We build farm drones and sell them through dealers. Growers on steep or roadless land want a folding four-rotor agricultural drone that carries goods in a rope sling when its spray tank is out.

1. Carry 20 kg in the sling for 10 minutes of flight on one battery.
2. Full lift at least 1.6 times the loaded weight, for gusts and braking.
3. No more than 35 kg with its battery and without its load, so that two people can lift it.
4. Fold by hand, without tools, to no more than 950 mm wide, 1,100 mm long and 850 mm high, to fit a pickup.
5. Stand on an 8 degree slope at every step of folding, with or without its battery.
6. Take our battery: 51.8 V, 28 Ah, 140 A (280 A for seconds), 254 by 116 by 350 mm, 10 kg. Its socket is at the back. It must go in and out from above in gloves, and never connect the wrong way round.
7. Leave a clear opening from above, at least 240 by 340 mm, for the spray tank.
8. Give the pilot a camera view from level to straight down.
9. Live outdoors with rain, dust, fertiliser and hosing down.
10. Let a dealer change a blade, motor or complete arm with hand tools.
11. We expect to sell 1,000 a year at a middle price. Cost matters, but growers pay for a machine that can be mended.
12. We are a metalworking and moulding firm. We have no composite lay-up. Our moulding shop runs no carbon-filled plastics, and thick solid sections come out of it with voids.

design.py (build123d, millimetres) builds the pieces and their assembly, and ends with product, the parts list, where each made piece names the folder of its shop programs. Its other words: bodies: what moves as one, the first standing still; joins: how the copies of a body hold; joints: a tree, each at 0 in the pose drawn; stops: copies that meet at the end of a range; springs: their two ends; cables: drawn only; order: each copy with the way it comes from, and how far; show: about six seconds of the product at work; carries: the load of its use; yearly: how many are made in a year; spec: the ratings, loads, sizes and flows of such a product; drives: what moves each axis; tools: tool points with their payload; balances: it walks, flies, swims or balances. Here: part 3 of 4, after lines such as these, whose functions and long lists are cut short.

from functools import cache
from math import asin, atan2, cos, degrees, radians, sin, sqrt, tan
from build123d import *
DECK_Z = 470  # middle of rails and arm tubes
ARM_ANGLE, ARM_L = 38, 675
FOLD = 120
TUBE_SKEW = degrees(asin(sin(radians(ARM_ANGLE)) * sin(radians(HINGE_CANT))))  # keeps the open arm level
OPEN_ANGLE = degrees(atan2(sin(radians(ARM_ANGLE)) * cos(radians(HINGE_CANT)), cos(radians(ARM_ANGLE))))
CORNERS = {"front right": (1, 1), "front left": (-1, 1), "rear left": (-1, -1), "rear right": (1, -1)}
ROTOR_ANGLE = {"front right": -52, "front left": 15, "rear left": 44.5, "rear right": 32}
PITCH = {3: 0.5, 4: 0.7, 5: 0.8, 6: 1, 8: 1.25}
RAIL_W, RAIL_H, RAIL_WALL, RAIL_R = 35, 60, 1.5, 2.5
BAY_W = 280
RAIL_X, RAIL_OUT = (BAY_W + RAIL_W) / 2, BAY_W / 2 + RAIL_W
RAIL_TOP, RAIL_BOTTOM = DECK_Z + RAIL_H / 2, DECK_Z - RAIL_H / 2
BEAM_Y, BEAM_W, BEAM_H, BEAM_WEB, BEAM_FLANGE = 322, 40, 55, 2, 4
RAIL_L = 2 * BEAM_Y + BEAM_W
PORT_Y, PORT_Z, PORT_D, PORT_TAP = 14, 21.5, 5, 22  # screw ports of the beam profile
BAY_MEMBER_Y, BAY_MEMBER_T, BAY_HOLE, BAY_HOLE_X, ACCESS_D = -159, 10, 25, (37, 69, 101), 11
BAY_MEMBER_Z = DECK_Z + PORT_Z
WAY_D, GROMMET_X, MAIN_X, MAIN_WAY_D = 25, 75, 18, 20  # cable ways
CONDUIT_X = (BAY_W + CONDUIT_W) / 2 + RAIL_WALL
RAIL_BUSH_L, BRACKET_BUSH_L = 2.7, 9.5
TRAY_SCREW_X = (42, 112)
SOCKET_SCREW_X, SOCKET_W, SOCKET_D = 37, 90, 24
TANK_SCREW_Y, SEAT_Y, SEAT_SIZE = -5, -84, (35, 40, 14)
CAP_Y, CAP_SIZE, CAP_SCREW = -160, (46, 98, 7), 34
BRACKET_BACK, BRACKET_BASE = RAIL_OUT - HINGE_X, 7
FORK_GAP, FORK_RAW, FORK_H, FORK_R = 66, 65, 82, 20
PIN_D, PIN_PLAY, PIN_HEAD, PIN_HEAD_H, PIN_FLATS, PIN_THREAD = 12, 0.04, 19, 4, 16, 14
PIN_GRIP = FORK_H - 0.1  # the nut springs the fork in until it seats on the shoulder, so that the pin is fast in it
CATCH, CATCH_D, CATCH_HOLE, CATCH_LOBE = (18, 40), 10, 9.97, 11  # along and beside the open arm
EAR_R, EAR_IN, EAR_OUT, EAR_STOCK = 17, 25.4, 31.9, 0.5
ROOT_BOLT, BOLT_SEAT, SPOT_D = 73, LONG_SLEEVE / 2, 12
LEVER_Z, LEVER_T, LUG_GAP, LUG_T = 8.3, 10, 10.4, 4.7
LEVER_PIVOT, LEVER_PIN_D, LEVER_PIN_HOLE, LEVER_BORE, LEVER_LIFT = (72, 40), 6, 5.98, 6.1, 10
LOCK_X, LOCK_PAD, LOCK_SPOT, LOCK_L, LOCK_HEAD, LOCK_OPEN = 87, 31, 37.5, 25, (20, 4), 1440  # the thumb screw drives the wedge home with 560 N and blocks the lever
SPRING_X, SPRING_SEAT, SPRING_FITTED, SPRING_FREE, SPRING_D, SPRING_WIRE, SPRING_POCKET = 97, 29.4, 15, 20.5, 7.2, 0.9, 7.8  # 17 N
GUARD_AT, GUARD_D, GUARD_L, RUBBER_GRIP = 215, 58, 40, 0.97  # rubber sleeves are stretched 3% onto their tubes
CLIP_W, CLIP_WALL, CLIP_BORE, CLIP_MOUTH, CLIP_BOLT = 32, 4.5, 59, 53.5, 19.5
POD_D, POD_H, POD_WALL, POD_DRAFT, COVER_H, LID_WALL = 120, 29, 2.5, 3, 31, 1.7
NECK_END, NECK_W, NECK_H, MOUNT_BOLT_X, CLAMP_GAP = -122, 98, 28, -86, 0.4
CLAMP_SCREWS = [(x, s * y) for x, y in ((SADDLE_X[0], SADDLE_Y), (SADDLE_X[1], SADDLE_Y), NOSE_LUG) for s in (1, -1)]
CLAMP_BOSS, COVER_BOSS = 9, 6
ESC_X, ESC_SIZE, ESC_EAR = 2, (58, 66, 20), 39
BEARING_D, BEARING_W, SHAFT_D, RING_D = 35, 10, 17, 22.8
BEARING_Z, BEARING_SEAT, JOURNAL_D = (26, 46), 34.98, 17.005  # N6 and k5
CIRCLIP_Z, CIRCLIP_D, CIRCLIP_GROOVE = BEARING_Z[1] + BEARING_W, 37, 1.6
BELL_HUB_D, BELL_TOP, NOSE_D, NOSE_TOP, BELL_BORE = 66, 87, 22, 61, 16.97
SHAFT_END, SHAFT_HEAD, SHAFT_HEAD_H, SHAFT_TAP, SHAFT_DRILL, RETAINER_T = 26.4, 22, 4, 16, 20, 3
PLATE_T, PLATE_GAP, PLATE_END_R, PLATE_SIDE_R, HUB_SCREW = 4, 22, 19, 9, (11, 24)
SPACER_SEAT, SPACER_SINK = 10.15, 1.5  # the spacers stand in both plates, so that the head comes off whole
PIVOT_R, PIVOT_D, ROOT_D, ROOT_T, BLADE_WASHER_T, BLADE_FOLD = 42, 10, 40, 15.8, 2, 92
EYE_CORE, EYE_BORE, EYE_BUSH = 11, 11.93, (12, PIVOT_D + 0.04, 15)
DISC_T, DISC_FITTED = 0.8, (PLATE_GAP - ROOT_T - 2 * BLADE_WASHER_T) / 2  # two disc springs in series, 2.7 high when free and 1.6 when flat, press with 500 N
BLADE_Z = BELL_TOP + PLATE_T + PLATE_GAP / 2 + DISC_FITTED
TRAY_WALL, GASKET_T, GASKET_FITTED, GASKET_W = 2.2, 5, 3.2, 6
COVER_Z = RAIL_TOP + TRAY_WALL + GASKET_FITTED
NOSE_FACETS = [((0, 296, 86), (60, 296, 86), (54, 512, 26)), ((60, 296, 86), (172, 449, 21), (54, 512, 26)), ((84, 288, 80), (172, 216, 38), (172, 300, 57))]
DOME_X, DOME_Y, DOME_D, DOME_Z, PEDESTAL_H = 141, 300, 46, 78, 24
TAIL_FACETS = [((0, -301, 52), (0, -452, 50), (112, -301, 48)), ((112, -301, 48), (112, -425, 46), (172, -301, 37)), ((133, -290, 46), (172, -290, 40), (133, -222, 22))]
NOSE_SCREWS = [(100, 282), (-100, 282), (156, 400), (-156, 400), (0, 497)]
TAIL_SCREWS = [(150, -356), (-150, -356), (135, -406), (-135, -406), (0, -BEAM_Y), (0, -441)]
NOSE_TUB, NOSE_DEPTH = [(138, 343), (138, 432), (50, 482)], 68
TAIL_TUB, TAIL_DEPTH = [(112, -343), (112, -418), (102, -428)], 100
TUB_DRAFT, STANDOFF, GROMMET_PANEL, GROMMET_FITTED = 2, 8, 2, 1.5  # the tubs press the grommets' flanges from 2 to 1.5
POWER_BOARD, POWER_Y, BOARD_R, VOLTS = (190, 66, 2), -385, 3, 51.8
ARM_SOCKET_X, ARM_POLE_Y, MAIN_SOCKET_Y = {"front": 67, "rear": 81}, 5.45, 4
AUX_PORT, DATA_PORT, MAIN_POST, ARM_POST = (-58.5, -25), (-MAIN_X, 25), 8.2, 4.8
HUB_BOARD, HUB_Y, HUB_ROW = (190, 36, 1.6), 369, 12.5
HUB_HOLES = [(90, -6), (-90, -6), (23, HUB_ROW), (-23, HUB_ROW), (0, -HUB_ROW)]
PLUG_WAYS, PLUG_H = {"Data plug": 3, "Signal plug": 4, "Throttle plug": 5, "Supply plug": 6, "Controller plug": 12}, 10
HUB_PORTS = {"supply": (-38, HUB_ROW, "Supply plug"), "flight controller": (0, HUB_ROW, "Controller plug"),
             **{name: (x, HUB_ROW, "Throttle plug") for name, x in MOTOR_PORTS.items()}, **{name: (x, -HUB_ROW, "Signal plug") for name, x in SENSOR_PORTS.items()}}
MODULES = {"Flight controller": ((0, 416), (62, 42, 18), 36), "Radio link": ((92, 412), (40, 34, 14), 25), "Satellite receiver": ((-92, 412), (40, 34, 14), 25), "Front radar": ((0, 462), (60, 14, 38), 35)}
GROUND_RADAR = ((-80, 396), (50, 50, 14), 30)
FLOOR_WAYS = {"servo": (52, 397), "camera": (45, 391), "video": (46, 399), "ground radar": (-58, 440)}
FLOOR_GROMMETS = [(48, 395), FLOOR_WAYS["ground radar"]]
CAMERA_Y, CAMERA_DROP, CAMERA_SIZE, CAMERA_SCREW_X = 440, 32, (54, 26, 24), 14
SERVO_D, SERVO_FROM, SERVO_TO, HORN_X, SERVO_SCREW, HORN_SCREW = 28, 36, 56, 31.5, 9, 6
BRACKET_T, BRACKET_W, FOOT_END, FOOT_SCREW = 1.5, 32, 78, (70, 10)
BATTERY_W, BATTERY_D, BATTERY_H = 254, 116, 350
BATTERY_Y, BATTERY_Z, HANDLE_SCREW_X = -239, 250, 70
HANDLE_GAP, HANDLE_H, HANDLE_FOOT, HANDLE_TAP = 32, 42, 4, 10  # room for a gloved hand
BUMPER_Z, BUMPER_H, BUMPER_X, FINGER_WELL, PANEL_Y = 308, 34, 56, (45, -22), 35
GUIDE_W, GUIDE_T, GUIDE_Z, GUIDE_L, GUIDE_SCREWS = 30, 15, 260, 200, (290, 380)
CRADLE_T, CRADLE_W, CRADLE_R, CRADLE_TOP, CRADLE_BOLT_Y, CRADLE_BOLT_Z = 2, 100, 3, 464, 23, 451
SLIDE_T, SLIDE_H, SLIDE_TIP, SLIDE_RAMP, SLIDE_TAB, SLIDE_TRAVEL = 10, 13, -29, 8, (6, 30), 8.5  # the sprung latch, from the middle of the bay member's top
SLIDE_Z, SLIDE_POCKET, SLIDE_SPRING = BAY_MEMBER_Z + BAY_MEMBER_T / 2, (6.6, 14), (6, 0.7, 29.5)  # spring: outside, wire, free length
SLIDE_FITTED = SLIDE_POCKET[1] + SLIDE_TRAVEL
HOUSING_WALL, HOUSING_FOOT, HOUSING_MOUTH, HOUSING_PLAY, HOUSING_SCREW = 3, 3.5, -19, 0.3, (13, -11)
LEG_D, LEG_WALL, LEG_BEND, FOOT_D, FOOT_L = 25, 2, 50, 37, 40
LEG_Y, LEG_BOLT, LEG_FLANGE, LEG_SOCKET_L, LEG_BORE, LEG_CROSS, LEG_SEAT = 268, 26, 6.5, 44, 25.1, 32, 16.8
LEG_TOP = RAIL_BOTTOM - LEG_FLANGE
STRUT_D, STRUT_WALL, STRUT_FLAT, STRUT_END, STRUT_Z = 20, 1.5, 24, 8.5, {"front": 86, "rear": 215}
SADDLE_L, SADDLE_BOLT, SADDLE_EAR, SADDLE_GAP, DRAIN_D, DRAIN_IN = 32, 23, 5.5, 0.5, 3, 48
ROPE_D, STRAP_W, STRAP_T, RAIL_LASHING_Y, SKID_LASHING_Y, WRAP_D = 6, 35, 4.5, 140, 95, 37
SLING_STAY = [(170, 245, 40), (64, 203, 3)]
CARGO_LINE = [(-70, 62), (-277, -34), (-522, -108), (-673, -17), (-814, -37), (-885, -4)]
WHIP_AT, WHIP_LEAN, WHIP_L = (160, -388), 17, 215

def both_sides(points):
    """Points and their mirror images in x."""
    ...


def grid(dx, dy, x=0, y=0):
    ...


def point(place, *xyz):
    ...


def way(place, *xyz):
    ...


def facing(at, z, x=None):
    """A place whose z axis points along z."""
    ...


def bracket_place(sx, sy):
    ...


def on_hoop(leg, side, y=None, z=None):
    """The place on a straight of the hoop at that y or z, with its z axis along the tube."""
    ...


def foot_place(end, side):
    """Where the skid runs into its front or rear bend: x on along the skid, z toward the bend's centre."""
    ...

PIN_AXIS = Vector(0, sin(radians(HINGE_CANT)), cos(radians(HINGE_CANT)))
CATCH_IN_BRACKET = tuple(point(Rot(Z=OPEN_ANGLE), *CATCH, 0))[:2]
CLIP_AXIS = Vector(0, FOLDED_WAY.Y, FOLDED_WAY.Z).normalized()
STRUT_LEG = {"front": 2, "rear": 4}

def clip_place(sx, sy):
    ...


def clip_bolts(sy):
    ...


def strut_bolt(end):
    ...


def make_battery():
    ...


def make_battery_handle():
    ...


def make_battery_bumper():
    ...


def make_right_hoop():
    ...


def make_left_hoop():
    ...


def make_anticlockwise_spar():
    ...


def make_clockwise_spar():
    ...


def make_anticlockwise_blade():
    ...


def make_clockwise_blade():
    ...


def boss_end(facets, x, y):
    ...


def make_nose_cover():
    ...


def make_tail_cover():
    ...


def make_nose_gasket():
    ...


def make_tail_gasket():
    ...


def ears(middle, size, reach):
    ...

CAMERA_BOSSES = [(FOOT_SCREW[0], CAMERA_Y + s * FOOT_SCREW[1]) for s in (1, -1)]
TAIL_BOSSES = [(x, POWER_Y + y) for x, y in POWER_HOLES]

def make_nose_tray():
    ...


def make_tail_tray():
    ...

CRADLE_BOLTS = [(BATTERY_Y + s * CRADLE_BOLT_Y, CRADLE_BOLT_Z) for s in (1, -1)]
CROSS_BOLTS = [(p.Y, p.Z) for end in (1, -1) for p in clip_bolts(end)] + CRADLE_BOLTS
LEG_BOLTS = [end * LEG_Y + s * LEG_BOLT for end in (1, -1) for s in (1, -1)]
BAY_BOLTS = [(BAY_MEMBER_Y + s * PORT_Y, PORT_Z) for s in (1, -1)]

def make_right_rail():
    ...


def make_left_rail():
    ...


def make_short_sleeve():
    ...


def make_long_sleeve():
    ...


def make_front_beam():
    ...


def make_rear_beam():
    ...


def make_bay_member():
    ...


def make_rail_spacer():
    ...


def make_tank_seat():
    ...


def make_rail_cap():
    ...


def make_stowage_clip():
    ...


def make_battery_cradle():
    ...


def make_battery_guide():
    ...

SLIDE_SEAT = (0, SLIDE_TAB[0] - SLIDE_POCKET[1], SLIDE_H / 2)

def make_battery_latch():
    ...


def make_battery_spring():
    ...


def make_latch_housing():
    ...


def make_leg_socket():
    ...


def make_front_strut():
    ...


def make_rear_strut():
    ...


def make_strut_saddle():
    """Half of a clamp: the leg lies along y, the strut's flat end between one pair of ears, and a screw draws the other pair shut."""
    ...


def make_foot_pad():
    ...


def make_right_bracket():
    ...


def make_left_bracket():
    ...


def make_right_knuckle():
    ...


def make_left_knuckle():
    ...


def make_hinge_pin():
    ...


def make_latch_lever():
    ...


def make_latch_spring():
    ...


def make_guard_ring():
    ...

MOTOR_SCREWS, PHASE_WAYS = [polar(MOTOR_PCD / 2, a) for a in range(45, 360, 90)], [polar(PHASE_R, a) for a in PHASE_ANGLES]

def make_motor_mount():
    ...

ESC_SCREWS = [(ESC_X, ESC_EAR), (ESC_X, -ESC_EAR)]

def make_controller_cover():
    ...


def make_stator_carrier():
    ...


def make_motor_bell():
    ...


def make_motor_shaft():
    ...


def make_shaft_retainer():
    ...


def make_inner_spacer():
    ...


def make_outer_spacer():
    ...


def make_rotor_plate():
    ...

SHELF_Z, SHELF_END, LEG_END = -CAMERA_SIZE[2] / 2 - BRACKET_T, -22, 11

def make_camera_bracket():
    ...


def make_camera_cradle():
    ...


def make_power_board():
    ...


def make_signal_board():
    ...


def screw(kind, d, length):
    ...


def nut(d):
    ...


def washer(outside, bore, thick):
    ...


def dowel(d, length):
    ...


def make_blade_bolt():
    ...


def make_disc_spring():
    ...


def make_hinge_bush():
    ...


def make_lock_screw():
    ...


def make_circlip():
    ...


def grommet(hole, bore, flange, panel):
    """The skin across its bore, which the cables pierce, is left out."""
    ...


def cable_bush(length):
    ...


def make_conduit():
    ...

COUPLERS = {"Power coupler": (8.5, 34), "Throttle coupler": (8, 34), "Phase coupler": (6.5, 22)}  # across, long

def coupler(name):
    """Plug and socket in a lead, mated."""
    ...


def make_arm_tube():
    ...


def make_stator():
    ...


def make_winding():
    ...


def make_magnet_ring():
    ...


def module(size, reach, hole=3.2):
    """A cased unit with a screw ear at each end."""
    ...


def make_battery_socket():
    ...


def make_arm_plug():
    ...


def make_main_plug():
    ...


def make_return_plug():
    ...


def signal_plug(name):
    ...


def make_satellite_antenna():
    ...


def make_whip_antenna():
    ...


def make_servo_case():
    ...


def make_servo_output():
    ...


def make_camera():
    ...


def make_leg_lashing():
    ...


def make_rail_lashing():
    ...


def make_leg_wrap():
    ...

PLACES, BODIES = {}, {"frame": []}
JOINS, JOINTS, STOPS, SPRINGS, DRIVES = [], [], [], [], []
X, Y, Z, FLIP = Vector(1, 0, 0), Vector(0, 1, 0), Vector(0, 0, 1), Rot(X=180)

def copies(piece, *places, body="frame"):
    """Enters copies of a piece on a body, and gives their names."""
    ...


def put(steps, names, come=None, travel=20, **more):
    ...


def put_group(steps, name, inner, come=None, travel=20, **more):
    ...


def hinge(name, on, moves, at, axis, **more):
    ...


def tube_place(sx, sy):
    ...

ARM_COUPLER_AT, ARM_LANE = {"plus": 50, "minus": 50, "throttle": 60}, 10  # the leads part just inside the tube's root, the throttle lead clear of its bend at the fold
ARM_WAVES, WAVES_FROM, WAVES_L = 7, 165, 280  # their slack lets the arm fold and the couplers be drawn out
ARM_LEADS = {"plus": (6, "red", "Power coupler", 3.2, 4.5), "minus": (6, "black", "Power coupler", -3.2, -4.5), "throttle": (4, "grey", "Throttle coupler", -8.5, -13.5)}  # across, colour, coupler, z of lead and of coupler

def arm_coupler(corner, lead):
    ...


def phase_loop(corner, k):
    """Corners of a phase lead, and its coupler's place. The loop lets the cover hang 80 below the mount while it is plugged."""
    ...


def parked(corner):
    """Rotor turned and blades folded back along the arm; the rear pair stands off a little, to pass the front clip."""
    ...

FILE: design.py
def build_frame(steps):
    for side, hand in ((1, "Right"), (-1, "Left")):
        girder = []
        tube = put(girder, copies(f"{hand} rail", Pos(side * RAIL_X, 0, DECK_Z)))
        conduit = put(girder, copies("Conduit", Pos(side * CONDUIT_X, 0, DECK_Z)), Y, 660)  # it goes in with its cables, on a bead of polyurethane
        JOINS.append([conduit, tube, "glue"])
        for end in (1, -1):
            put(girder, copies("Rail spacer", facing((side * RAIL_X, end * BEAM_Y, DECK_Z), Z * side * end, X * side)), Y * end, 45)
            JOINS.append([put(girder, copies("Rail bush", facing((side * BAY_W / 2, end * BEAM_Y, DECK_Z), -X * side)), -X * side), tube, "press"])  # its ribs are left out
        put(girder, copies("Short sleeve", *[facing((side * BAY_W / 2, *at), X * side) for at in CROSS_BOLTS]), -X * side, 40)
        put(girder, copies("Long sleeve", *[Pos(side * RAIL_X, y, RAIL_BOTTOM + RAIL_WALL) for y in LEG_BOLTS]), Z, 65)
        if side > 0:
            steps += girder
            for piece, y, z in (("Front beam", BEAM_Y, DECK_Z), ("Rear beam", -BEAM_Y, DECK_Z), ("Bay member", BAY_MEMBER_Y, BAY_MEMBER_Z)):
                put(steps, copies(piece, Pos(0, y, z)), -X)
        else:
            put_group(steps, "left girder", girder, -X)
        put(steps, copies("Screw M6x16", *[facing((side * (BAY_W / 2 + RAIL_WALL), y, DECK_Z + h), X * side) for y, h in BAY_BOLTS]), X * side, 55)
        for end in (1, -1):
            place = bracket_place(side, end)
            bracket = put(steps, copies(f"{hand} bracket", place), X * side)
            put(steps, copies("Screw M6x60", *[facing((side * (RAIL_OUT + BRACKET_BASE), y, z), X * side) for y, z in grid(PORT_Y, PORT_Z, end * BEAM_Y, DECK_Z)]), X * side, 115)
            JOINS.append([put(steps, copies("Cable bush", facing((side * (RAIL_OUT + BRACKET_BASE), end * BEAM_Y, DECK_Z), X * side)), X * side), bracket, "press"])  # its ribs are left out
            JOINS.append([put(steps, copies("Catch pin", place * Pos(*CATCH_IN_BRACKET, -40)), PIN_AXIS * end, 85), bracket, "press"])  # with retaining compound
    for end, places in ((1, (GROMMET_X,)), (-1, (GROMMET_X, MAIN_X))):
        put(steps, copies("Grommet", *[facing(at, Y * end) for at in both_sides([(x, end * RAIL_L / 2, DECK_Z) for x in places])]), Y * end, 10)
    face = BEAM_W / 2 - BEAM_Y
    put(steps, copies("Battery socket", Pos(0, face, DECK_Z)), Y)
    put(steps, copies("Screw 4.2x13", *[facing(at, Y) for at in both_sides([(SOCKET_SCREW_X, face + 5, DECK_Z)])]), Y, 35)
    for side in (1, -1):
        for end in (1, -1):
            put(steps, copies("Stowage clip", clip_place(side, end)), X * side)
            for p in clip_bolts(end):
                put(steps, copies("Locknut M5", facing((side * (RAIL_OUT + CLIP_WALL), p.Y, p.Z), X * side, CLIP_AXIS)), Y * end)
                put(steps, copies("Screw M5x50", facing((side * BAY_W / 2, p.Y, p.Z), -X * side)), -X * side, 55)
        put(steps, copies("Tank seat", Pos(side * RAIL_X, SEAT_Y, RAIL_TOP)) + copies("Rail cap", Pos(side * RAIL_X, CAP_Y, RAIL_TOP)), Z)
        seats = [(SEAT_Y, 2.5), (CAP_Y + CAP_SCREW, 2.5), (CAP_Y - CAP_SCREW, 2.5), (TANK_SCREW_Y, 0)]
        put(steps, copies("Screw 4.2x13", *[Pos(side * RAIL_X, y, RAIL_TOP + z) for y, z in seats]), Z, 30)


def build_gear(steps):
    for side, hand in ((1, "Right"), (-1, "Left")):
        tops = [(side * RAIL_X, end * LEG_Y) for end in (1, -1)]
        bolts = [(side * RAIL_X, y) for y in LEG_BOLTS]
        skid = []
        tube = put(skid, copies(f"{hand} hoop", Pos()))
        for foot in copies("Foot pad", foot_place(1, side), foot_place(-1, side)):
            JOINS.append([put(skid, [foot], along=tube), tube, "press"])  # stretched on over contact adhesive
        if side > 0:
            JOINS.append([put(skid, copies("Leg wrap", Pos()), in_place="wound"), tube, "glue"])
        put(skid, copies("Leg socket", *[Pos(*at, RAIL_BOTTOM) for at in tops]), Z, 45)  # they find their places on the rail first; their cross bolts clamp them on the hoop last
        put_group(steps, f"{hand.lower()} skid", skid, path=[[0, 0, -30], [80 * side, 0, 0]])
        for turn, z, come, fastener, travel in ((Rot(), RAIL_TOP, Z, "Screw M5x80", 85), (FLIP, LEG_TOP, -Z, "Locknut M5", 45)):
            put(steps, copies("Washer M5", *[Pos(*at, z) * turn for at in bolts]), come, 45)
            put(steps, copies(fastener, *[Pos(*at, z) * turn * Pos(Z=1) for at in bolts]), come, travel)
        for piece, come, seat in (("Screw M5x45", Y, LEG_SEAT), ("Washer M5", -Y, LEG_SEAT), ("Locknut M5", -Y, LEG_SEAT + 1)):
            put(steps, copies(piece, *[facing((*at, RAIL_BOTTOM - LEG_CROSS), come, X) * Pos(Z=seat) for at in tops]), come, 50)
    for end, leg in STRUT_LEG.items():
        places = [on_hoop(leg, side, z=STRUT_Z[end]) for side in (1, -1)]
        normal, bolt = way(places[0], 0, 1, 0), strut_bolt(end)
        put(steps, copies(f"{end.title()} strut", facing((0, bolt.Y, bolt.Z), normal, X)), normal, 30)
        for side, place in zip((1, -1), places):
            for turn, fastener, travel in ((-90, "Screw M5x20", 60), (90, "Locknut M5", 15)):
                half = place * Rot(Z=90 - 90 * side) * Rot(X=side * turn)
                put(steps, copies("Strut saddle", half), way(half, 0, 0, 1))  # two halves clamp the leg; only their screws are listed
                put(steps, copies(fastener, *[half * Pos(at) * Rot(Z=30) for at in both_sides([(SADDLE_BOLT, 0, SADDLE_EAR)])]), way(half, 0, 0, 1), travel)


def build_cradle(steps):
    cradle, inner = [], BAY_W / 2 - CRADLE_T
    put(cradle, copies("Battery cradle", Pos(0, BATTERY_Y, BATTERY_Z - CRADLE_T)))
    for side in (1, -1):
        put(cradle, copies("Battery guide", Pos(side * inner, BATTERY_Y, GUIDE_Z) * Rot(Z=90 - 90 * side)), -X * side)
        put(cradle, copies("Screw 4.2x13", *[facing((side * BAY_W / 2, BATTERY_Y, z), X * side) for z in GUIDE_SCREWS]), X * side)
    put_group(steps, "cradle", cradle, -Z, 40)
    for side in (1, -1):
        put(steps, copies("Screw M5x45", *[facing((side * inner, *at), -X * side) for at in CRADLE_BOLTS]), -X * side, 50)
        put(steps, copies("Locknut M5", *[facing((side * RAIL_OUT, *at), X * side) for at in CRADLE_BOLTS]), X * side)


def build_battery(steps, latch):
    pack, place = [], Pos(0, BATTERY_Y, BATTERY_Z)
    case = put(pack, copies("Battery", place, body="battery"))
    put(pack, copies("Battery handle", place * Pos(Z=BATTERY_H), body="battery"), Z)
    put(pack, copies("Screw M4x12", *[place * Pos(at) for at in both_sides([(HANDLE_SCREW_X, 0, BATTERY_H + HANDLE_FOOT)])], body="battery"), Z, 50)
    for side in (1, -1):
        JOINS.append([put(pack, copies("Battery bumper", place * Pos(Z=BUMPER_Z) * Rot(Z=90 - 90 * side), body="battery"), X * side, 80), case, "glue"])
    put_group(steps, "battery", pack, Z, 320, aside={latch: (0, SLIDE_TRAVEL, 0)})
    JOINTS.append({"name": "battery", "type": "slide", "on": "frame", "moves": "battery", "at": tuple(place.position), "axis": (0, 0, 1), "range": [0, 320],
                   "after": {"battery latch": SLIDE_TRAVEL}, "comes_out": True, "holds_by": [latch, case]})
    STOPS.append({"joint": "battery", "at": 0, "between": [case, "Battery cradle-1"]})


def build_latch(steps):
    post = Pos(0, BAY_MEMBER_Y, SLIDE_Z)
    seat = point(post, *SLIDE_SEAT)
    latch = put(steps, copies("Battery latch", post, body="battery latch"), Z)
    spring = put(steps, copies("Battery spring", facing(seat, Y)), Y, 30)
    housing = put(steps, copies("Latch housing", post), Z, 35)
    put(steps, copies("Screw M4x12", *[post * Pos(*at, HOUSING_FOOT) for at in both_sides([HOUSING_SCREW])]), Z, 35)
    JOINTS.append({"name": "battery latch", "type": "slide", "on": "frame", "moves": "battery latch", "at": tuple(seat), "axis": (0, 1, 0), "range": [0, SLIDE_TRAVEL]})
    STOPS.extend({"joint": "battery latch", "at": at, "between": [latch, housing]} for at in (0, SLIDE_TRAVEL))
    SPRINGS.append({"copy": spring, "from": ["battery latch", tuple(seat)], "to": ["frame", tuple(seat + Y * SLIDE_FITTED)]})
    return latch


def build_motor(corner, base, spin):
    """The motor on its mount. base is fast on the arm, spin turns with the rotor.

    With 20 kg slung it hovers at 1580 rpm and 6.8 N m; 2120 rpm and 12.2 N m lift 1.8 times the weight.
    """
    steps, arm, rotor = [], f"{corner} arm", f"{corner} rotor"
    carrier = put(steps, copies("Stator carrier", base, body=arm))
    races = []
    for z in BEARING_Z:
        rings = copies("Bearing outer ring", base * Pos(Z=z), body=arm) + copies("Bearing inner ring", spin * Pos(Z=z), body=rotor)
        put(steps, rings, Z, 45)
        JOINS.append([rings[0], carrier, "press"])
        races.append(rings[1])
        if z == BEARING_Z[0]:
            put(steps, copies("Outer spacer", base * Pos(Z=z + BEARING_W), body=arm) + copies("Inner spacer", spin * Pos(Z=z + BEARING_W), body=rotor), Z, 35)
    put(steps, copies("Circlip", base * Pos(Z=CIRCLIP_Z), body=arm), Z)  # it takes the lift from the outer rings
    wound = copies("Stator", base, body=arm) + copies("Winding", base, body=arm)
    JOINS.extend([[put(steps, wound, Z, 35), carrier, "glue"], [*wound, "glue"]])  # the winding is varnished to the stack
    head = []
    bell = put(head, copies("Motor bell", spin, body=rotor))
    shaft = put(head, copies("Motor shaft", spin, body=rotor), Z, 70)
    magnets = put(head, copies("Magnet ring", spin, body=rotor), -Z, 50)
    JOINS.extend([[shaft, bell, "press"], [magnets, bell, "glue"], *[[race, shaft, "press"] for race in races]])
    put_group(steps, f"{corner} bell", head, Z, 50)  # balanced to G2.5 with putty inside its rim
    under = spin * Pos(Z=BEARING_Z[0] - RETAINER_T)
    put(steps, copies("Shaft retainer", under, body=rotor), -Z)
    put(steps, copies("Screw M6x16", under * FLIP, body=rotor), -Z)
    mount = []
    put(mount, copies("Motor mount", base, body=arm))
    put(mount, copies("Phase grommet", *[base * Pos(*at, POD_H) for at in PHASE_WAYS], body=arm), Z, 10)
    put_group(steps, f"{corner} mount", mount, -Z)
    put(steps, copies("Screw M5x16", *[base * Pos(*at, POD_H - POD_WALL) * FLIP for at in MOTOR_SCREWS], body=arm), -Z, 45)
    DRIVES.append({"joint": rotor, "by": [wound[0], magnets], "rated": 8, "peak": 15, "speed": 12900, "brake": False})
    return steps

def build_arm(steps, corner):
    sx, sy = CORNERS[corner]
    arm, rotor, hand = f"{corner} arm", f"{corner} rotor", "Right" if sx > 0 else "Left"
    root, along = bracket_place(sx, sy) * Rot(Z=OPEN_ANGLE), tube_place(sx, sy)
    base = along * Pos(X=ARM_L)
    limb = []
    tube = put(limb, copies("Arm tube", along, body=arm))
    guard = put(limb, copies("Guard ring", along * Pos(X=GUARD_AT) * Rot(Y=90), body=arm), way(along, -1, 0, 0), 210)
    knuckle = put(limb, copies(f"{hand} knuckle", root * Rot(Y=-sx * TUBE_SKEW), body=arm), way(along, -1, 0, 0), 80)
    for turn in (Rot(), FLIP):
        JOINS.append([put(limb, copies("Hinge bush", root * turn * Pos(Z=EAR_OUT), body=arm), way(root * turn, 0, 0, 1)), knuckle, "press"])
    put(limb, [copies(row[2], arm_coupler(corner, lead), body=arm)[0] for lead, row in ARM_LEADS.items()], way(along, -1, 0, 0), 90)
    motor = build_motor(corner, base, Pos(base.position) * Rot(Z=ROTOR_ANGLE[corner]))
    put_group(limb, f"{corner} motor", motor, Z, 35)
    put(limb, copies("Phase coupler", *[phase_loop(corner, k)[1] for k in range(3)], body=arm), -Z)
    lower, floor = [], LID_WALL - COVER_H
    put(lower, copies("Controller cover", base * FLIP, body=arm))
    put(lower, copies("Motor controller", base * Pos(ESC_X, 0, floor) * Rot(Z=90), body=arm), Z, 35)
    put(lower, copies("Screw M3x8", *[base * Pos(*at, floor + 2) for at in ESC_SCREWS], body=arm), Z, 40)
    put_group(limb, f"{corner} controller", lower, -Z, 35)
    put(limb, copies("Screw M4x16", *[base * Pos(*at, -COVER_BOSS) * FLIP for at in CLAMP_SCREWS], body=arm), -Z, 50)  # they clamp both halves on the tube, which has no join of its own
    bolts = [along * Pos(X=x) for x in (ROOT_BOLT, ARM_L + MOUNT_BOLT_X)]
    put(limb, copies("Long sleeve", *[at * Pos(Z=-BOLT_SEAT) for at in bolts], body=arm), Z, 65)
    for turn, come, fastener, travel in ((Rot(), Z, "Screw M5x70", 75), (FLIP, -Z, "Locknut M5", 20)):
        put(limb, copies("Washer M5", *[at * turn * Pos(Z=BOLT_SEAT) for at in bolts], body=arm), come)
        put(limb, copies(fastener, *[at * turn * Pos(Z=BOLT_SEAT + 1) for at in bolts], body=arm), come, travel)
    JOINS.extend([[guard, tube, "press"], [tube, knuckle, "glue"]])  # the guard is stretched on over contact adhesive
    put_group(steps, arm, limb, way(root, 1, 0, 0), 60)

    upright = facing(root.position, PIN_AXIS, X)
    put(steps, copies("Hinge pin", upright * Pos(Z=FORK_H / 2)), PIN_AXIS, 100)
    put(steps, copies("Washer M8", upright * Pos(Z=-FORK_H / 2) * FLIP), -PIN_AXIS)
    put(steps, copies("Locknut M8", upright * Pos(Z=-FORK_H / 2 - 1.6) * FLIP), -PIN_AXIS, 14)
    latch, level, outward = f"{corner} latch", root * Pos(Z=sx * LEVER_Z), way(root, 0, 1, 0)
    spring = put(steps, copies("Latch spring", level * Pos(SPRING_X, SPRING_SEAT) * Rot(X=-90), body=arm), outward)
    lever = put(steps, copies("Latch lever", level, body=latch), outward)
    pivot = facing(point(level, *LEVER_PIVOT), PIN_AXIS)
    JOINS.append([put(steps, copies("Lever pin", pivot * Pos(Z=-10), body=arm), PIN_AXIS, 45), knuckle, "press"])  # with retaining compound
    lock, knob = f"{corner} lock", facing(point(level, LOCK_X, LOCK_PAD + LOCK_L), outward)
    thumb = put(steps, copies("Lock screw", knob, body=lock), outward, 25)

    catch = f"Catch pin-{(1 - sx) + (1 - sy) // 2 + 1}"
    front, rear = f"front {hand.lower()}", f"rear {hand.lower()}"
    first = {**parked(front), **parked(rear), f"{front} lock": LOCK_OPEN, f"{front} latch": LEVER_LIFT, **({f"{front} fold": FOLD, lock: LOCK_OPEN, latch: LEVER_LIFT} if sy < 0 else {})}
    hinge(f"{corner} fold", "frame", arm, root.position, way(root, 0, 0, -1), range=[0, FOLD], after=first, holds_by=[lever, catch])
    hinge(latch, arm, latch, pivot.position, way(root, 0, 0, -1), range=[0, LEVER_LIFT], after={lock: LOCK_OPEN})
    hinge(rotor, arm, rotor, base.position, Z * sx * sy)
    JOINTS.append({"name": lock, "type": "screw", "on": latch, "moves": lock, "at": tuple(knob.position), "axis": tuple(outward), "pitch": PITCH[5], "range": [0, LOCK_OPEN]})
    STOPS.extend({"joint": joint, "at": 0, "between": pair} for joint, pair in ((f"{corner} fold", [knuckle, catch]), (latch, [lever, catch]), (lock, [thumb, knuckle])))
    SPRINGS.append({"copy": spring, "from": [arm, tuple(point(level, SPRING_X, SPRING_SEAT))], "to": [latch, tuple(point(level, SPRING_X, SPRING_SEAT + SPRING_FITTED))]})


def build_rotor_head(steps, corner):
    """Stacked upside down on its two bolts. The blades are paired to 0.05 g m on a knife edge, which leaves 2.5 N turning at full speed."""
    sx, sy = CORNERS[corner]
    rotor, head, hand = f"{corner} rotor", [], "Anticlockwise" if sx * sy > 0 else "Clockwise"
    hub = Pos(point(tube_place(sx, sy), ARM_L, 0, BELL_TOP)) * Rot(Z=ROTOR_ANGLE[corner])
    pivots = [hub * Rot(Z=a) * Pos(X=PIVOT_R) for a in (0, 180)]
    put(head, copies("Rotor plate", hub * Pos(Z=2 * PLATE_T + PLATE_GAP) * FLIP, body=rotor))
    put(head, copies("Blade bolt", *pivots, body=rotor), Z, 50)
    for k, pivot in enumerate(pivots):
        name, eye, bushed = f"{corner} blade {k + 1}", pivot * Pos(Z=BLADE_Z - BELL_TOP), []
        friction = put(head, copies("Blade washer", eye * Pos(Z=ROOT_T / 2), body=rotor), -Z, 45)
        core = put(bushed, copies(f"{hand} spar", eye, body=name))
        root = put(bushed, copies(f"{hand} blade", eye, body=name), Z)
        JOINS.extend([[root, core, "overmould"], [put(bushed, copies("Blade bush", eye * Pos(Z=-EYE_BUSH[2] / 2), body=name), Z), core, "press"]])
        put_group(head, name, bushed, -Z, 45)
        put(head, copies("Blade washer", eye * FLIP * Pos(Z=ROOT_T / 2), body=rotor), -Z, 30)
        for turn in (Rot(), FLIP):
            put(head, copies("Disc spring", pivot * Pos(Z=PLATE_T + DISC_FITTED) * turn, body=rotor), -Z, 30)
        hinge(name, rotor, name, eye.position, Z, range=[-BLADE_FOLD, BLADE_FOLD], holds_by=[friction, root])
    put(head, copies("Rotor spacer", *[hub * Pos(*at, PLATE_T - SPACER_SINK) for at in grid(*HUB_SCREW)], body=rotor), -Z, 30)
    put(head, copies("Rotor plate", hub, body=rotor), -Z)
    put(head, copies("Washer M8", *[at * FLIP for at in pivots], body=rotor), -Z)
    put(head, copies("Locknut M8", *[at * Pos(Z=-1.6) * FLIP for at in pivots], body=rotor), -Z)
    put_group(steps, f"{corner} rotor head", head, Z, 30)
    put(steps, copies("Screw M5x40", *[hub * Pos(*at, 2 * PLATE_T + PLATE_GAP) for at in grid(*HUB_SCREW)], body=rotor), Z, 45)


NOSE_SHELF, TAIL_SHELF = (RAIL_TOP - depth + TRAY_WALL + STANDOFF for depth in (NOSE_DEPTH, TAIL_DEPTH))
NOSE_UNDER = RAIL_TOP - NOSE_DEPTH
CAMERA_AT = Pos(0, CAMERA_Y, NOSE_UNDER - CAMERA_DROP)


def fit_board(steps, piece, place, plugs):
    soldered = []
    board = put(soldered, copies(piece, place))
    put(soldered, plugs, Z)
    JOINS.extend([plug, board, "solder"] for plug in plugs)  # only the socket is soldered: its plug, drawn as one with it, pulls out
    put_group(steps, piece.lower(), soldered, Z, 100)


def build_nose():
    steps, gimbal = [], []
    shell = put(steps, copies("Nose tray", Pos(Z=RAIL_TOP)))
    put(steps, copies("Grommet", *[Pos(*at, NOSE_UNDER + TRAY_WALL) for at in FLOOR_GROMMETS]), Z, 70)
    fit_board(steps, "Signal board", Pos(0, HUB_Y, NOSE_SHELF), [copies(plug, Pos(x, HUB_Y + y, NOSE_SHELF + HUB_BOARD[2]))[0] for x, y, plug in HUB_PORTS.values()])
    put(steps, copies("Screw 2.9x9.5", *[Pos(x, HUB_Y + y, NOSE_SHELF + HUB_BOARD[2]) for x, y in HUB_HOLES]), Z, 75)
    for name, (at, size, reach) in MODULES.items():
        put(steps, copies(name, Pos(*at, NOSE_SHELF)), Z, 70)
        put(steps, copies("Screw 2.9x9.5", *[Pos(*ear, NOSE_SHELF + 2) for ear in ears(at, size, reach)]), Z, 75)
    put(steps, copies("Ground radar", Pos(*GROUND_RADAR[0], NOSE_UNDER) * FLIP), -Z)
    put(steps, copies("Screw 2.9x9.5", *[Pos(*ear, NOSE_UNDER - 2) * FLIP for ear in ears(*GROUND_RADAR)]), -Z, 25)
    for antenna in copies("Satellite antenna", *[Pos(at) for at in both_sides([(DOME_X, DOME_Y, RAIL_TOP + PEDESTAL_H)])]):
        JOINS.append([put(steps, [antenna], Z), shell, "glue"])
    servo = copies("Servo case", CAMERA_AT) + copies("Servo output", CAMERA_AT, body="camera")
    put(gimbal, servo)
    put(gimbal, copies("Camera bracket", CAMERA_AT), X)
    put(gimbal, copies("Screw M3x5", *[CAMERA_AT * facing((SERVO_TO + BRACKET_T, s * SERVO_SCREW, 0), X) for s in (1, -1)]), X, 30)
    put(gimbal, copies("Camera cradle", CAMERA_AT, body="camera"), -X)
    put(gimbal, copies("Screw M3x5", *[CAMERA_AT * facing((HORN_X - BRACKET_T, s * HORN_SCREW, 0), -X) for s in (1, -1)], body="camera"), -X, 60)
    put(gimbal, copies("Camera", CAMERA_AT, body="camera"), -X, 55)
    put(gimbal, copies("Screw M3x5", *[CAMERA_AT * Pos(at) * FLIP for at in both_sides([(CAMERA_SCREW_X, 0, SHELF_Z)])], body="camera"), -Z)
    put_group(steps, "camera", gimbal, -Z)
    put(steps, copies("Screw 2.9x9.5", *[Pos(*at, NOSE_UNDER - BRACKET_T) * FLIP for at in CAMERA_BOSSES]), -Z, 60)
    hinge("camera tilt", "frame", "camera", point(CAMERA_AT, SERVO_FROM, 0, 0), X, range=[-90, 15])
    DRIVES.append({"joint": "camera tilt", "by": servo, "rated": 0.1, "peak": 0.3, "speed": 120, "brake": False})
    return steps


def build_tail():
    steps, top = [], TAIL_SHELF + POWER_BOARD[2]
    put(steps, copies("Tail tray", Pos(Z=RAIL_TOP)))
    plugs = copies("Arm plug", *[Pos(at) for at in both_sides([(x, POWER_Y, top) for x in ARM_SOCKET_X.values()])])
    for plug, (x, y) in (("Main plug", (MAIN_X, MAIN_SOCKET_Y)), ("Return plug", (-MAIN_X, MAIN_SOCKET_Y)), ("Supply plug", AUX_PORT), ("Data plug", DATA_PORT)):
        plugs += copies(plug, Pos(x, POWER_Y + y, top) * Rot(Z=180))
    fit_board(steps, "Power board", Pos(0, POWER_Y, TAIL_SHELF), plugs)
    put(steps, copies("Screw 2.9x9.5", *[Pos(*at, top) for at in TAIL_BOSSES]), Z, 105)
    return steps


def close_end(steps, name, end, inside, facets, screws):
    put_group(steps, name.lower(), inside, path=[[0, 2 * end, 0], [0, 0, 130]])
    put(steps, copies("Screw M4x12", *[Pos(at) for at in both_sides([(x, end * BEAM_Y, RAIL_TOP + TRAY_WALL) for x in TRAY_SCREW_X])]), Z, 80)
    if end < 0:
        put(steps, copies("Whip antenna", Pos(*WHIP_AT, RAIL_TOP)), -Z, 12)
        put(steps, copies("Antenna nut", Pos(*WHIP_AT, RAIL_TOP + TRAY_WALL)), Z, 40)
    JOINS.append([put(steps, copies(f"{name} gasket", Pos(Z=COVER_Z - (GASKET_FITTED + GASKET_T) / 2)), Z, 80), f"{name} tray-1", "glue"])  # self-adhesive, and squeezed 36%
    put(steps, copies(f"{name} cover", Pos(Z=COVER_Z)), Z, 80)
    put(steps, copies("Screw 4.2x13", *[Pos(*at, COVER_Z + boss_end(facets, *at) - TRAY_WALL) * FLIP for at in screws]), path=[[0, 0, -180], [0, 300 * end, 0]])


def tie_sling(steps):
    for side, hand in ((1, "Right"), (-1, "Left")):
        JOINS.append([put(steps, copies("Rail lashing", Pos(side * RAIL_X, RAIL_LASHING_Y, DECK_Z) * Rot(X=90)), in_place="wound"), f"{hand} rail-1", "tie"])
        for lashing in copies("Leg lashing", *leg_knots(side)):
            JOINS.append([put(steps, [lashing], in_place="wound"), f"{hand} hoop-1", "tie"])


def leg_knots(side):
    return on_hoop(2, side, z=STRUT_Z["front"] + 34), on_hoop(3, side, y=SKID_LASHING_Y)


# Every screw that goes into a tapped hole is set with threadlocker.
ORDER = []
build_frame(ORDER)
build_cradle(ORDER)
build_gear(ORDER)
for corner in CORNERS:
    build_arm(ORDER, corner)
close_end(ORDER, "Nose", 1, build_nose(), NOSE_FACETS, NOSE_SCREWS)
close_end(ORDER, "Tail", -1, build_tail(), TAIL_FACETS, TAIL_SCREWS)
for corner in CORNERS:
    build_rotor_head(ORDER, corner)
build_battery(ORDER, build_latch(ORDER))
tie_sling(ORDER)


# ---------------------------------------------------------------- Cables

def cable(d, finish, corners, first_on=None, body=None):
    """A cable along straights, bent to 3.3 diameters at each corner. From corner number first_on, it lies on that body."""
    corners, through = [Vector(c) for c in corners], []
    ways = [(b - a).normalized() for a, b in zip(corners, corners[1:])]
    for k, (at, come, go) in enumerate(zip(corners, ways[:1] + ways, ways + ways[-1:])):
        on, reach = body if body and k >= first_on else "frame", 3.3 * d * tan(radians(come.get_angle(go)) / 2)
        ends = [(at - come * reach, come), (at + go * reach, go)] if reach > 0.2 else [(at, go)]
        through += [[on, [round(v, 2) for v in p], [round(v, 3) for v in t]] for p, t in ends]
    return {"d": d, "finish": finish, "through": through}


def coupler_ends(name, place):
    """Two points of the lead on each side of a coupler."""
    half = COUPLERS[name][1] / 2
    return [[point(place, 0, 0, z) for z in pair] for pair in ((-half - 3, -half), (half, half + 3))]


def to_motor(corner, lead, inboard, pole):
    """On from the rail's end and past the hinge pin to the coupler; from there down the tube, where waves keep the slack for folding."""
    (sx, sy), (d, colour, name, z, level) = CORNERS[corner], ARM_LEADS[lead]
    along, end = tube_place(sx, sy), ARM_L + ESC_X - ESC_SIZE[0] / 2
    inboard = inboard + [(sx * (RAIL_OUT + 12), sy * (BEAM_Y + 3), DECK_Z + z)]
    waves = [(WAVES_FROM + WAVES_L * k / (ARM_WAVES - 1), 15 * (1 if k % 2 else -1), z) for k in range(ARM_WAVES)]
    out = [(8.3, ARM_LANE, z), (95, ARM_LANE, level)] + waves + [(515, ARM_LANE, z), (590, ARM_LANE, z - 6), (end - 18, pole, z - 13), (end, pole, z - 13)]
    at_pin, *out = (point(along, x, sx * sy * y, h) for x, y, h in out)
    near, far = coupler_ends(name, arm_coupler(corner, lead))
    return [cable(d, f"{colour} rubber", inboard + [at_pin] + near, len(inboard), f"{corner} arm"), cable(d, f"{colour} rubber", far[:1] + out, 0, f"{corner} arm")]


def harness():
    red, black, grey = "red rubber", "black rubber", "grey rubber"
    board_top, port_top, lane, floor = TAIL_SHELF + POWER_BOARD[2], NOSE_SHELF + HUB_BOARD[2] + PLUG_H, CONDUIT_X + 1.3, NOSE_UNDER
    plug_top, mouth, wall, turn, high, low, cables = board_top + 28, RAIL_L / 2 + 3, BAY_W / 2, BEAM_Y + 1.5, DECK_Z + 8.6, DECK_Z - 8.5, []

    def port(name, z):
        x, y, _ = HUB_PORTS[name]
        return [(x, HUB_Y + y, port_top), (x, HUB_Y + y, z)]

    for s, hand in ((1, "right"), (-1, "left")):
        y = POWER_Y + MAIN_SOCKET_Y
        cables.append(cable(10, red if s > 0 else black, [(s * MAIN_X, BEAM_W / 2 - BEAM_Y, DECK_Z), (s * MAIN_X, y, DECK_Z), (s * MAIN_X, y, plug_top - 4)]))
        runs = {"rear": [(GROMMET_X + 3.2, -BEAM_Y - 2.6), (wall, -BEAM_Y - 7.6)], "front": [(GROMMET_X - 3.2, 4.3 - BEAM_Y), (lane, -BEAM_Y - 2.1), (lane, BEAM_Y + 3)]}
        for pole, lead in ((1, "plus"), (-1, "minus")):
            y, z = POWER_Y - pole * ARM_POLE_Y, DECK_Z + ARM_LEADS[lead][3]
            for end, run in runs.items():
                start = [(s * ARM_SOCKET_X[end], y, plug_top), (s * ARM_SOCKET_X[end], y, z), (s * run[0][0], -mouth - 6, z)]
                cables += to_motor(f"{end} {hand}", lead, start + [(s * a, b, z) for a, b in run], 6)
        z, inner, outer = DECK_Z - 4, GROMMET_X - 2.5, GROMMET_X + 2.5
        runs = {"front": [(outer, mouth + 2, z), (outer, BEAM_Y + 5, z), (wall - 20, BEAM_Y + 5, low + 1), (wall + 4, BEAM_Y + 5, low + 1), (RAIL_X - 4, BEAM_Y + 3, low)],
                "rear": [(inner, mouth + 2, z), (inner, BEAM_Y, z), (wall - 20, BEAM_Y, low), (lane, turn - 0.3, low), (lane, -BEAM_Y - 3, low)]}
        for end, run in runs.items():
            cables += to_motor(f"{end} {hand}", "throttle", port(f"{end} {hand}", DECK_Z - 1) + [(s * a, b, c) for a, b, c in run], -3)
        x, z = s * GROMMET_X, high - 1.35
        aft = [(x, mouth + 8, z), (x, turn, z), (s * lane, turn, high), (s * lane, -turn, high), (s * (wall - 45), -turn, high), (x, -turn, high), (x, -mouth + 6, z), (x, -mouth - 6, z)]
        if s > 0:
            (a, b), size, _ = MODULES["Radio link"]
            top = RAIL_TOP + 24
            cables.append(cable(3, black, [(a, b, NOSE_SHELF + size[2]), (a, b, high)] + aft + [(x, WHIP_AT[1], top), (*WHIP_AT, top), (*WHIP_AT, RAIL_TOP + 9)]))
        else:
            at = (AUX_PORT[0], POWER_Y + AUX_PORT[1])
            cables.append(cable(4.4, grey, port("supply", z) + aft + [(x, -372, high + 6), (*at, high + 6), (*at, board_top + PLUG_H)]))
        (a, b), size, _ = MODULES["Satellite receiver"]
        z = RAIL_TOP + PEDESTAL_H + 4
        cables.append(cable(3, black, [(s * DOME_X, DOME_Y + 14.9, z), (s * DOME_X, 345, z), (a + 8 * s, b + 6, RAIL_TOP + 14), (a + 8 * s, b + 6, NOSE_SHELF + size[2])]))
    cables.append(cable(3, grey, [(DATA_PORT[0], BEAM_W / 2 - BEAM_Y, DECK_Z - 7), (DATA_PORT[0], POWER_Y + DATA_PORT[1], DECK_Z - 7), (DATA_PORT[0], POWER_Y + DATA_PORT[1], board_top + PLUG_H)]))
    for name, unit, d, rise in (("flight controller", "Flight controller", 5, 36), ("radio", "Radio link", 3, 42), ("receiver", "Satellite receiver", 3, 44), ("front radar", "Front radar", 3, 52)):
        (x, y), size, _ = MODULES[unit]
        at = (x - x / 9, y - abs(x) / 9)
        cables.append(cable(d, grey, port(name, NOSE_SHELF + rise) + [(*at, NOSE_SHELF + rise), (*at, NOSE_SHELF + size[2])]))
    z, back = CAMERA_AT.position.Z, CAMERA_Y - CAMERA_SIZE[1] / 2

    def to_camera(name, x, drop):
        """A hanging loop gives the slack for the tilt."""
        a, b = FLOOR_WAYS[name]
        return [(a, b, z - drop), (x, b, z - drop), (x, b, z), (x, back, z)]

    below = {"servo": [(*FLOOR_WAYS["servo"], z), (FLOOR_WAYS["servo"][0], CAMERA_Y - SERVO_D / 2, z)], "camera": to_camera("camera", 0, 28),
             "ground radar": [(*FLOOR_WAYS["ground radar"], floor - 11), (FLOOR_WAYS["ground radar"][0], GROUND_RADAR[0][1] + GROUND_RADAR[1][1] / 2, floor - 11)]}
    for name, rest in below.items():
        rise = port_top + (32 if name == "ground radar" else 12)
        run = port(name, rise) + [(*FLOOR_WAYS[name], rise)] + rest
        cables.append(cable(3, grey, run, len(run) - 1, "camera" if name == "camera" else None))
    (a, b), size, _ = MODULES["Radio link"]
    run = [(a - 10, b + 8, NOSE_SHELF + size[2]), (a - 10, b + 8, NOSE_SHELF + 32), (*FLOOR_WAYS["video"], NOSE_SHELF + 32)] + to_camera("video", 8, 22)
    cables.append(cable(3, black, run, len(run) - 1, "camera"))
    return cables


def sling():
    rope, reach = "#d81e3c fabric", LEG_D / 2 + ROPE_D
    (leg, skid), ropes = (place.position for place in leg_knots(1)), []
    for s in (1, -1):
        ropes.append(cable(ROPE_D, rope, [(s * RAIL_X, RAIL_LASHING_Y, RAIL_BOTTOM - STRAP_T), (s * skid.X, skid.Y, skid.Z + reach)]))
        ropes.append(cable(ROPE_D, rope, both_sides([(skid.X - reach, skid.Y + s * 5, skid.Z)])))
        ropes.append(cable(ROPE_D, rope, both_sides([tuple(point(leg_knots(1)[0], -reach, 0, s * 5))])))
    ropes.append(cable(5, rope, [leg - Y * (reach + 1), *SLING_STAY, (0, skid.Y + 10, skid.Z)]))
    ropes.append(cable(5, rope, [(0, skid.Y - 10, skid.Z)] + [(x, y, 3) for x, y in CARGO_LINE]))  # the load hangs from the middle of the cross ropes
    return ropes


def phase_leads():
    leads = []
    for corner in CORNERS:
        for k, colour in enumerate(("blue", "orange", "yellow")):
            run, place = phase_loop(corner, k)
            near, far = coupler_ends("Phase coupler", place)
            leads += [cable(4.5, f"{colour} rubber", part, 0, f"{corner} arm") for part in (run[:4] + near[1:], far[:1] + run[4:])]
    return leads


if __name__ == "__main__":
    assembly = Compound(children=[
        *[place * make_right_rail() for place in PLACES["Right rail"]],  # Right rail
        *[place * make_left_rail() for place in PLACES["Left rail"]],  # Left rail
        *[place * make_rail_spacer() for place in PLACES["Rail spacer"]],  # Rail spacer
        *[place * make_short_sleeve() for place in PLACES["Short sleeve"]],  # Short sleeve
        *[place * make_long_sleeve() for place in PLACES["Long sleeve"]],  # Long sleeve
        *[place * make_front_beam() for place in PLACES["Front beam"]],  # Front beam
        *[place * make_rear_beam() for place in PLACES["Rear beam"]],  # Rear beam
        *[place * make_bay_member() for place in PLACES["Bay member"]],  # Bay member
        *[place * make_right_bracket() for place in PLACES["Right bracket"]],  # Right bracket
        *[place * make_left_bracket() for place in PLACES["Left bracket"]],  # Left bracket
        *[place * make_stowage_clip() for place in PLACES["Stowage clip"]],  # Stowage clip
        *[place * make_tank_seat() for place in PLACES["Tank seat"]],  # Tank seat
        *[place * make_rail_cap() for place in PLACES["Rail cap"]],  # Rail cap
        *[place * make_battery_cradle() for place in PLACES["Battery cradle"]],  # Battery cradle
        *[place * make_battery_guide() for place in PLACES["Battery guide"]],  # Battery guide
        *[place * make_battery_latch() for place in PLACES["Battery latch"]],  # Battery latch
        *[place * make_latch_housing() for place in PLACES["Latch housing"]],  # Latch housing
        *[place * make_battery_spring() for place in PLACES["Battery spring"]],  # Battery spring
        *[place * make_leg_socket() for place in PLACES["Leg socket"]],  # Leg socket
        *[place * make_right_hoop() for place in PLACES["Right hoop"]],  # Right hoop
        *[place * make_left_hoop() for place in PLACES["Left hoop"]],  # Left hoop
        *[place * make_front_strut() for place in PLACES["Front strut"]],  # Front strut
        *[place * make_rear_strut() for place in PLACES["Rear strut"]],  # Rear strut
        *[place * make_strut_saddle() for place in PLACES["Strut saddle"]],  # Strut saddle
        *[place * make_foot_pad() for place in PLACES["Foot pad"]],  # Foot pad
        *[place * make_right_knuckle() for place in PLACES["Right knuckle"]],  # Right knuckle
        *[place * make_left_knuckle() for place in PLACES["Left knuckle"]],  # Left knuckle
        *[place * make_hinge_pin() for place in PLACES["Hinge pin"]],  # Hinge pin
        *[place * make_latch_lever() for place in PLACES["Latch lever"]],  # Latch lever
        *[place * make_latch_spring() for place in PLACES["Latch spring"]],  # Latch spring
        *[place * make_guard_ring() for place in PLACES["Guard ring"]],  # Guard ring
        *[place * make_motor_mount() for place in PLACES["Motor mount"]],  # Motor mount
        *[place * make_controller_cover() for place in PLACES["Controller cover"]],  # Controller cover
        *[place * make_stator_carrier() for place in PLACES["Stator carrier"]],  # Stator carrier
        *[place * make_motor_bell() for place in PLACES["Motor bell"]],  # Motor bell
        *[place * make_motor_shaft() for place in PLACES["Motor shaft"]],  # Motor shaft
        *[place * make_shaft_retainer() for place in PLACES["Shaft retainer"]],  # Shaft retainer
        *[place * make_inner_spacer() for place in PLACES["Inner spacer"]],  # Inner spacer
        *[place * make_outer_spacer() for place in PLACES["Outer spacer"]],  # Outer spacer
        *[place * make_rotor_plate() for place in PLACES["Rotor plate"]],  # Rotor plate
        *[place * make_anticlockwise_blade() for place in PLACES["Anticlockwise blade"]],  # Anticlockwise blade
        *[place * make_clockwise_blade() for place in PLACES["Clockwise blade"]],  # Clockwise blade
        *[place * make_anticlockwise_spar() for place in PLACES["Anticlockwise spar"]],  # Anticlockwise spar
        *[place * make_clockwise_spar() for place in PLACES["Clockwise spar"]],  # Clockwise spar
        *[place * make_nose_tray() for place in PLACES["Nose tray"]],  # Nose tray
        *[place * make_tail_tray() for place in PLACES["Tail tray"]],  # Tail tray
        *[place * make_nose_gasket() for place in PLACES["Nose gasket"]],  # Nose gasket
        *[place * make_tail_gasket() for place in PLACES["Tail gasket"]],  # Tail gasket
        *[place * make_nose_cover() for place in PLACES["Nose cover"]],  # Nose cover
        *[place * make_tail_cover() for place in PLACES["Tail cover"]],  # Tail cover
        *[place * make_camera_bracket() for place in PLACES["Camera bracket"]],  # Camera bracket
        *[place * make_camera_cradle() for place in PLACES["Camera cradle"]],  # Camera cradle
        *[place * make_power_board() for place in PLACES["Power board"]],  # Power board
        *[place * make_signal_board() for place in PLACES["Signal board"]],  # Signal board
        *[place * screw("cap", 6, 60) for place in PLACES["Screw M6x60"]],  # Screw M6x60
        *[place * screw("cap", 6, 16) for place in PLACES["Screw M6x16"]],  # Screw M6x16
        *[place * screw("cap", 5, 80) for place in PLACES["Screw M5x80"]],  # Screw M5x80
        *[place * screw("cap", 5, 70) for place in PLACES["Screw M5x70"]],  # Screw M5x70
        *[place * screw("cap", 5, 40) for place in PLACES["Screw M5x40"]],  # Screw M5x40
        *[place * screw("cap", 5, 20) for place in PLACES["Screw M5x20"]],  # Screw M5x20
        *[place * screw("cap", 5, 16) for place in PLACES["Screw M5x16"]],  # Screw M5x16
        *[place * screw("cap", 4, 16) for place in PLACES["Screw M4x16"]],  # Screw M4x16
        *[place * screw("cap", 4, 12) for place in PLACES["Screw M4x12"]],  # Screw M4x12
        *[place * screw("cap", 3, 8) for place in PLACES["Screw M3x8"]],  # Screw M3x8
        *[place * screw("button", 5, 50) for place in PLACES["Screw M5x50"]],  # Screw M5x50
        *[place * screw("button", 5, 45) for place in PLACES["Screw M5x45"]],  # Screw M5x45
        *[place * screw("button", 3, 5) for place in PLACES["Screw M3x5"]],  # Screw M3x5
        *[place * screw("pan", 4.2, 13) for place in PLACES["Screw 4.2x13"]],  # Screw 4.2x13
        *[place * screw("pan", 2.9, 9.5) for place in PLACES["Screw 2.9x9.5"]],  # Screw 2.9x9.5
        *[place * nut(5) for place in PLACES["Locknut M5"]],  # Locknut M5
        *[place * nut(8) for place in PLACES["Locknut M8"]],  # Locknut M8
        *[place * nut(6) for place in PLACES["Antenna nut"]],  # Antenna nut
        *[place * washer(10, 5.3, 1) for place in PLACES["Washer M5"]],  # Washer M5
        *[place * washer(16, 8.4, 1.6) for place in PLACES["Washer M8"]],  # Washer M8
        *[place * washer(BEARING_D, RING_D + 0.4, BEARING_W) for place in PLACES["Bearing outer ring"]],  # Bearing outer ring
        *[place * washer(RING_D, SHAFT_D, BEARING_W) for place in PLACES["Bearing inner ring"]],  # Bearing inner ring
        *[place * make_circlip() for place in PLACES["Circlip"]],  # Circlip
        *[place * dowel(CATCH_D, 80) for place in PLACES["Catch pin"]],  # Catch pin
        *[place * dowel(LEVER_PIN_D, 20) for place in PLACES["Lever pin"]],  # Lever pin
        *[place * make_hinge_bush() for place in PLACES["Hinge bush"]],  # Hinge bush
        *[place * make_lock_screw() for place in PLACES["Lock screw"]],  # Lock screw
        *[place * make_blade_bolt() for place in PLACES["Blade bolt"]],  # Blade bolt
        *[place * washer(*EYE_BUSH) for place in PLACES["Blade bush"]],  # Blade bush
        *[place * washer(ROOT_D, 10.5, BLADE_WASHER_T) for place in PLACES["Blade washer"]],  # Blade washer
        *[place * make_disc_spring() for place in PLACES["Disc spring"]],  # Disc spring
        *[place * washer(10, 5.3, PLATE_GAP + 2 * SPACER_SINK) for place in PLACES["Rotor spacer"]],  # Rotor spacer
        *[place * grommet(WAY_D, 19, 30, GROMMET_PANEL) for place in PLACES["Grommet"]],  # Grommet
        *[place * grommet(8, 5, 11, POD_WALL) for place in PLACES["Phase grommet"]],  # Phase grommet
        *[place * cable_bush(BRACKET_BUSH_L) for place in PLACES["Cable bush"]],  # Cable bush
        *[place * cable_bush(RAIL_BUSH_L) for place in PLACES["Rail bush"]],  # Rail bush
        *[place * make_conduit() for place in PLACES["Conduit"]],  # Conduit
        *[place * make_arm_tube() for place in PLACES["Arm tube"]],  # Arm tube
        *[place * make_stator() for place in PLACES["Stator"]],  # Stator
        *[place * make_winding() for place in PLACES["Winding"]],  # Winding
        *[place * make_magnet_ring() for place in PLACES["Magnet ring"]],  # Magnet ring
        *[place * module((ESC_SIZE[1], ESC_SIZE[0], ESC_SIZE[2]), ESC_EAR) for place in PLACES["Motor controller"]],  # Motor controller
        *[place * make_battery() for place in PLACES["Battery"]],  # Battery
        *[place * make_battery_handle() for place in PLACES["Battery handle"]],  # Battery handle
        *[place * make_battery_bumper() for place in PLACES["Battery bumper"]],  # Battery bumper
        *[place * make_battery_socket() for place in PLACES["Battery socket"]],  # Battery socket
        *[place * make_arm_plug() for place in PLACES["Arm plug"]],  # Arm plug
        *[place * make_main_plug() for place in PLACES["Main plug"]],  # Main plug
        *[place * make_return_plug() for place in PLACES["Return plug"]],  # Return plug
        *[place * signal_plug("Data plug") for place in PLACES["Data plug"]],  # Data plug
        *[place * signal_plug("Signal plug") for place in PLACES["Signal plug"]],  # Signal plug
        *[place * signal_plug("Throttle plug") for place in PLACES["Throttle plug"]],  # Throttle plug
        *[place * signal_plug("Supply plug") for place in PLACES["Supply plug"]],  # Supply plug
        *[place * signal_plug("Controller plug") for place in PLACES["Controller plug"]],  # Controller plug
        *[place * coupler("Power coupler") for place in PLACES["Power coupler"]],  # Power coupler
        *[place * coupler("Throttle coupler") for place in PLACES["Throttle coupler"]],  # Throttle coupler
        *[place * coupler("Phase coupler") for place in PLACES["Phase coupler"]],  # Phase coupler
        *[place * module(*MODULES["Flight controller"][1:]) for place in PLACES["Flight controller"]],  # Flight controller
        *[place * module(*MODULES["Radio link"][1:]) for place in PLACES["Radio link"]],  # Radio link
        *[place * module(*MODULES["Satellite receiver"][1:]) for place in PLACES["Satellite receiver"]],  # Satellite receiver
        *[place * module(*MODULES["Front radar"][1:]) for place in PLACES["Front radar"]],  # Front radar
        *[place * module(*GROUND_RADAR[1:]) for place in PLACES["Ground radar"]],  # Ground radar
        *[place * make_satellite_antenna() for place in PLACES["Satellite antenna"]],  # Satellite antenna
        *[place * make_whip_antenna() for place in PLACES["Whip antenna"]],  # Whip antenna
        *[place * make_servo_case() for place in PLACES["Servo case"]],  # Servo case
        *[place * make_servo_output() for place in PLACES["Servo output"]],  # Servo output
        *[place * make_camera() for place in PLACES["Camera"]],  # Camera
        *[place * make_rail_lashing() for place in PLACES["Rail lashing"]],  # Rail lashing
        *[place * make_leg_lashing() for place in PLACES["Leg lashing"]],  # Leg lashing
        *[place * make_leg_wrap() for place in PLACES["Leg wrap"]],  # Leg wrap
    ])


def made(folder, material, finish, **more):
    return {"folder": folder, "material": material, "finish": finish, **more}


def unit(name, material, finish, grams, **more):
    return {"bought": name, "material": material, "finish": finish, "grams": grams, **more}


def thread(male, d, start, end):
    return {"male": male, "d": d, "pitch": PITCH[d], "from": start, "to": end}


MOTOR = "frameless outrunner motor kit 120 x 18, 36N42P, 55 rpm/V, 52 V, 1.7 kW, 4 kW peak"

BEARING = {"bought": "BEARING 6003", "material": "bearing steel, type 2RS, clearance C3"}  # sealed, since the motor is vented; C3, since both rings are pressed
BATTERY = "plug-in lithium battery 14S 51.8 V 28 Ah, 140 A, with fuse, protection board, thermistors and switch"
SERVO = "sealed tilt servo 28 x 20, CAN, 12 V 1 W, 0.3 N m"
PARKED = {joint: value for corner in CORNERS for joint, value in parked(corner).items()}

product = {
    "name": "Folding agricultural quadcopter with cargo sling",
    "yearly": 1000,
    "pieces": {
        "Right rail": made("right_rail", "aluminium 6061-T6", "dark grey anodised"),
        "Left rail": made("left_rail", "aluminium 6061-T6", "dark grey anodised"),
        "Rail spacer": made("rail_spacer", "aluminium 6063-T6", "aluminium"),
        "Short sleeve": made("short_sleeve", "aluminium 6061-T6", "black anodised"),
        "Long sleeve": made("long_sleeve", "aluminium 6061-T6", "black anodised"),
        "Front beam": made("front_beam", "aluminium 6063-T6", "black anodised"),
        "Rear beam": made("rear_beam", "aluminium 6063-T6", "black anodised"),
        "Bay member": made("bay_member", "aluminium 6061-T6", "black anodised"),
        "Right bracket": made("right_bracket", "aluminium 6061-T6", "black anodised"),
        "Left bracket": made("left_bracket", "aluminium 6061-T6", "black anodised"),
        "Stowage clip": made("stowage_clip", "PA6-GF30", "black plastic"),
        "Tank seat": made("tank_seat", "PA6-GF30", "black plastic"),
        "Rail cap": made("rail_cap", "PA6-GF30", "#55636b plastic"),
        "Battery cradle": made("battery_cradle", "aluminium 5052-H32", "black anodised"),
        "Battery guide": made("battery_guide", "acetal (POM)", "black plastic"),
        "Battery latch": made("battery_latch", "aluminium 7075-T6", "black anodised"),
        "Latch housing": made("latch_housing", "PA6-GF30", "black plastic"),
        "Battery spring": made("battery_spring", "stainless steel 304", "stainless steel"),
        "Leg socket": made("leg_socket", "aluminium A380", "black paint"),
        "Right hoop": made("right_hoop", "aluminium 6061-T6", "black anodised"),
        "Left hoop": made("left_hoop", "aluminium 6061-T6", "black anodised"),
        "Front strut": made("front_strut", "aluminium 6061-T6", "black anodised"),
        "Rear strut": made("rear_strut", "aluminium 6061-T6", "black anodised"),
        "Strut saddle": made("strut_saddle", "PA6-GF30", "black plastic"),
        "Foot pad": made("foot_pad", "rubber EPDM", "black rubber"),
        "Right knuckle": made("right_knuckle", "aluminium A380", "black paint"),
        "Left knuckle": made("left_knuckle", "aluminium A380", "black paint"),
        "Hinge pin": made("hinge_pin", "alloy steel 42CrMo4", "zinc steel", threads=[thread(True, 8, (0, 0, -PIN_GRIP - 2), (0, 0, -PIN_GRIP - PIN_THREAD))]),
        "Latch lever": made("latch_lever", "aluminium 7075-T6", "black anodised"),
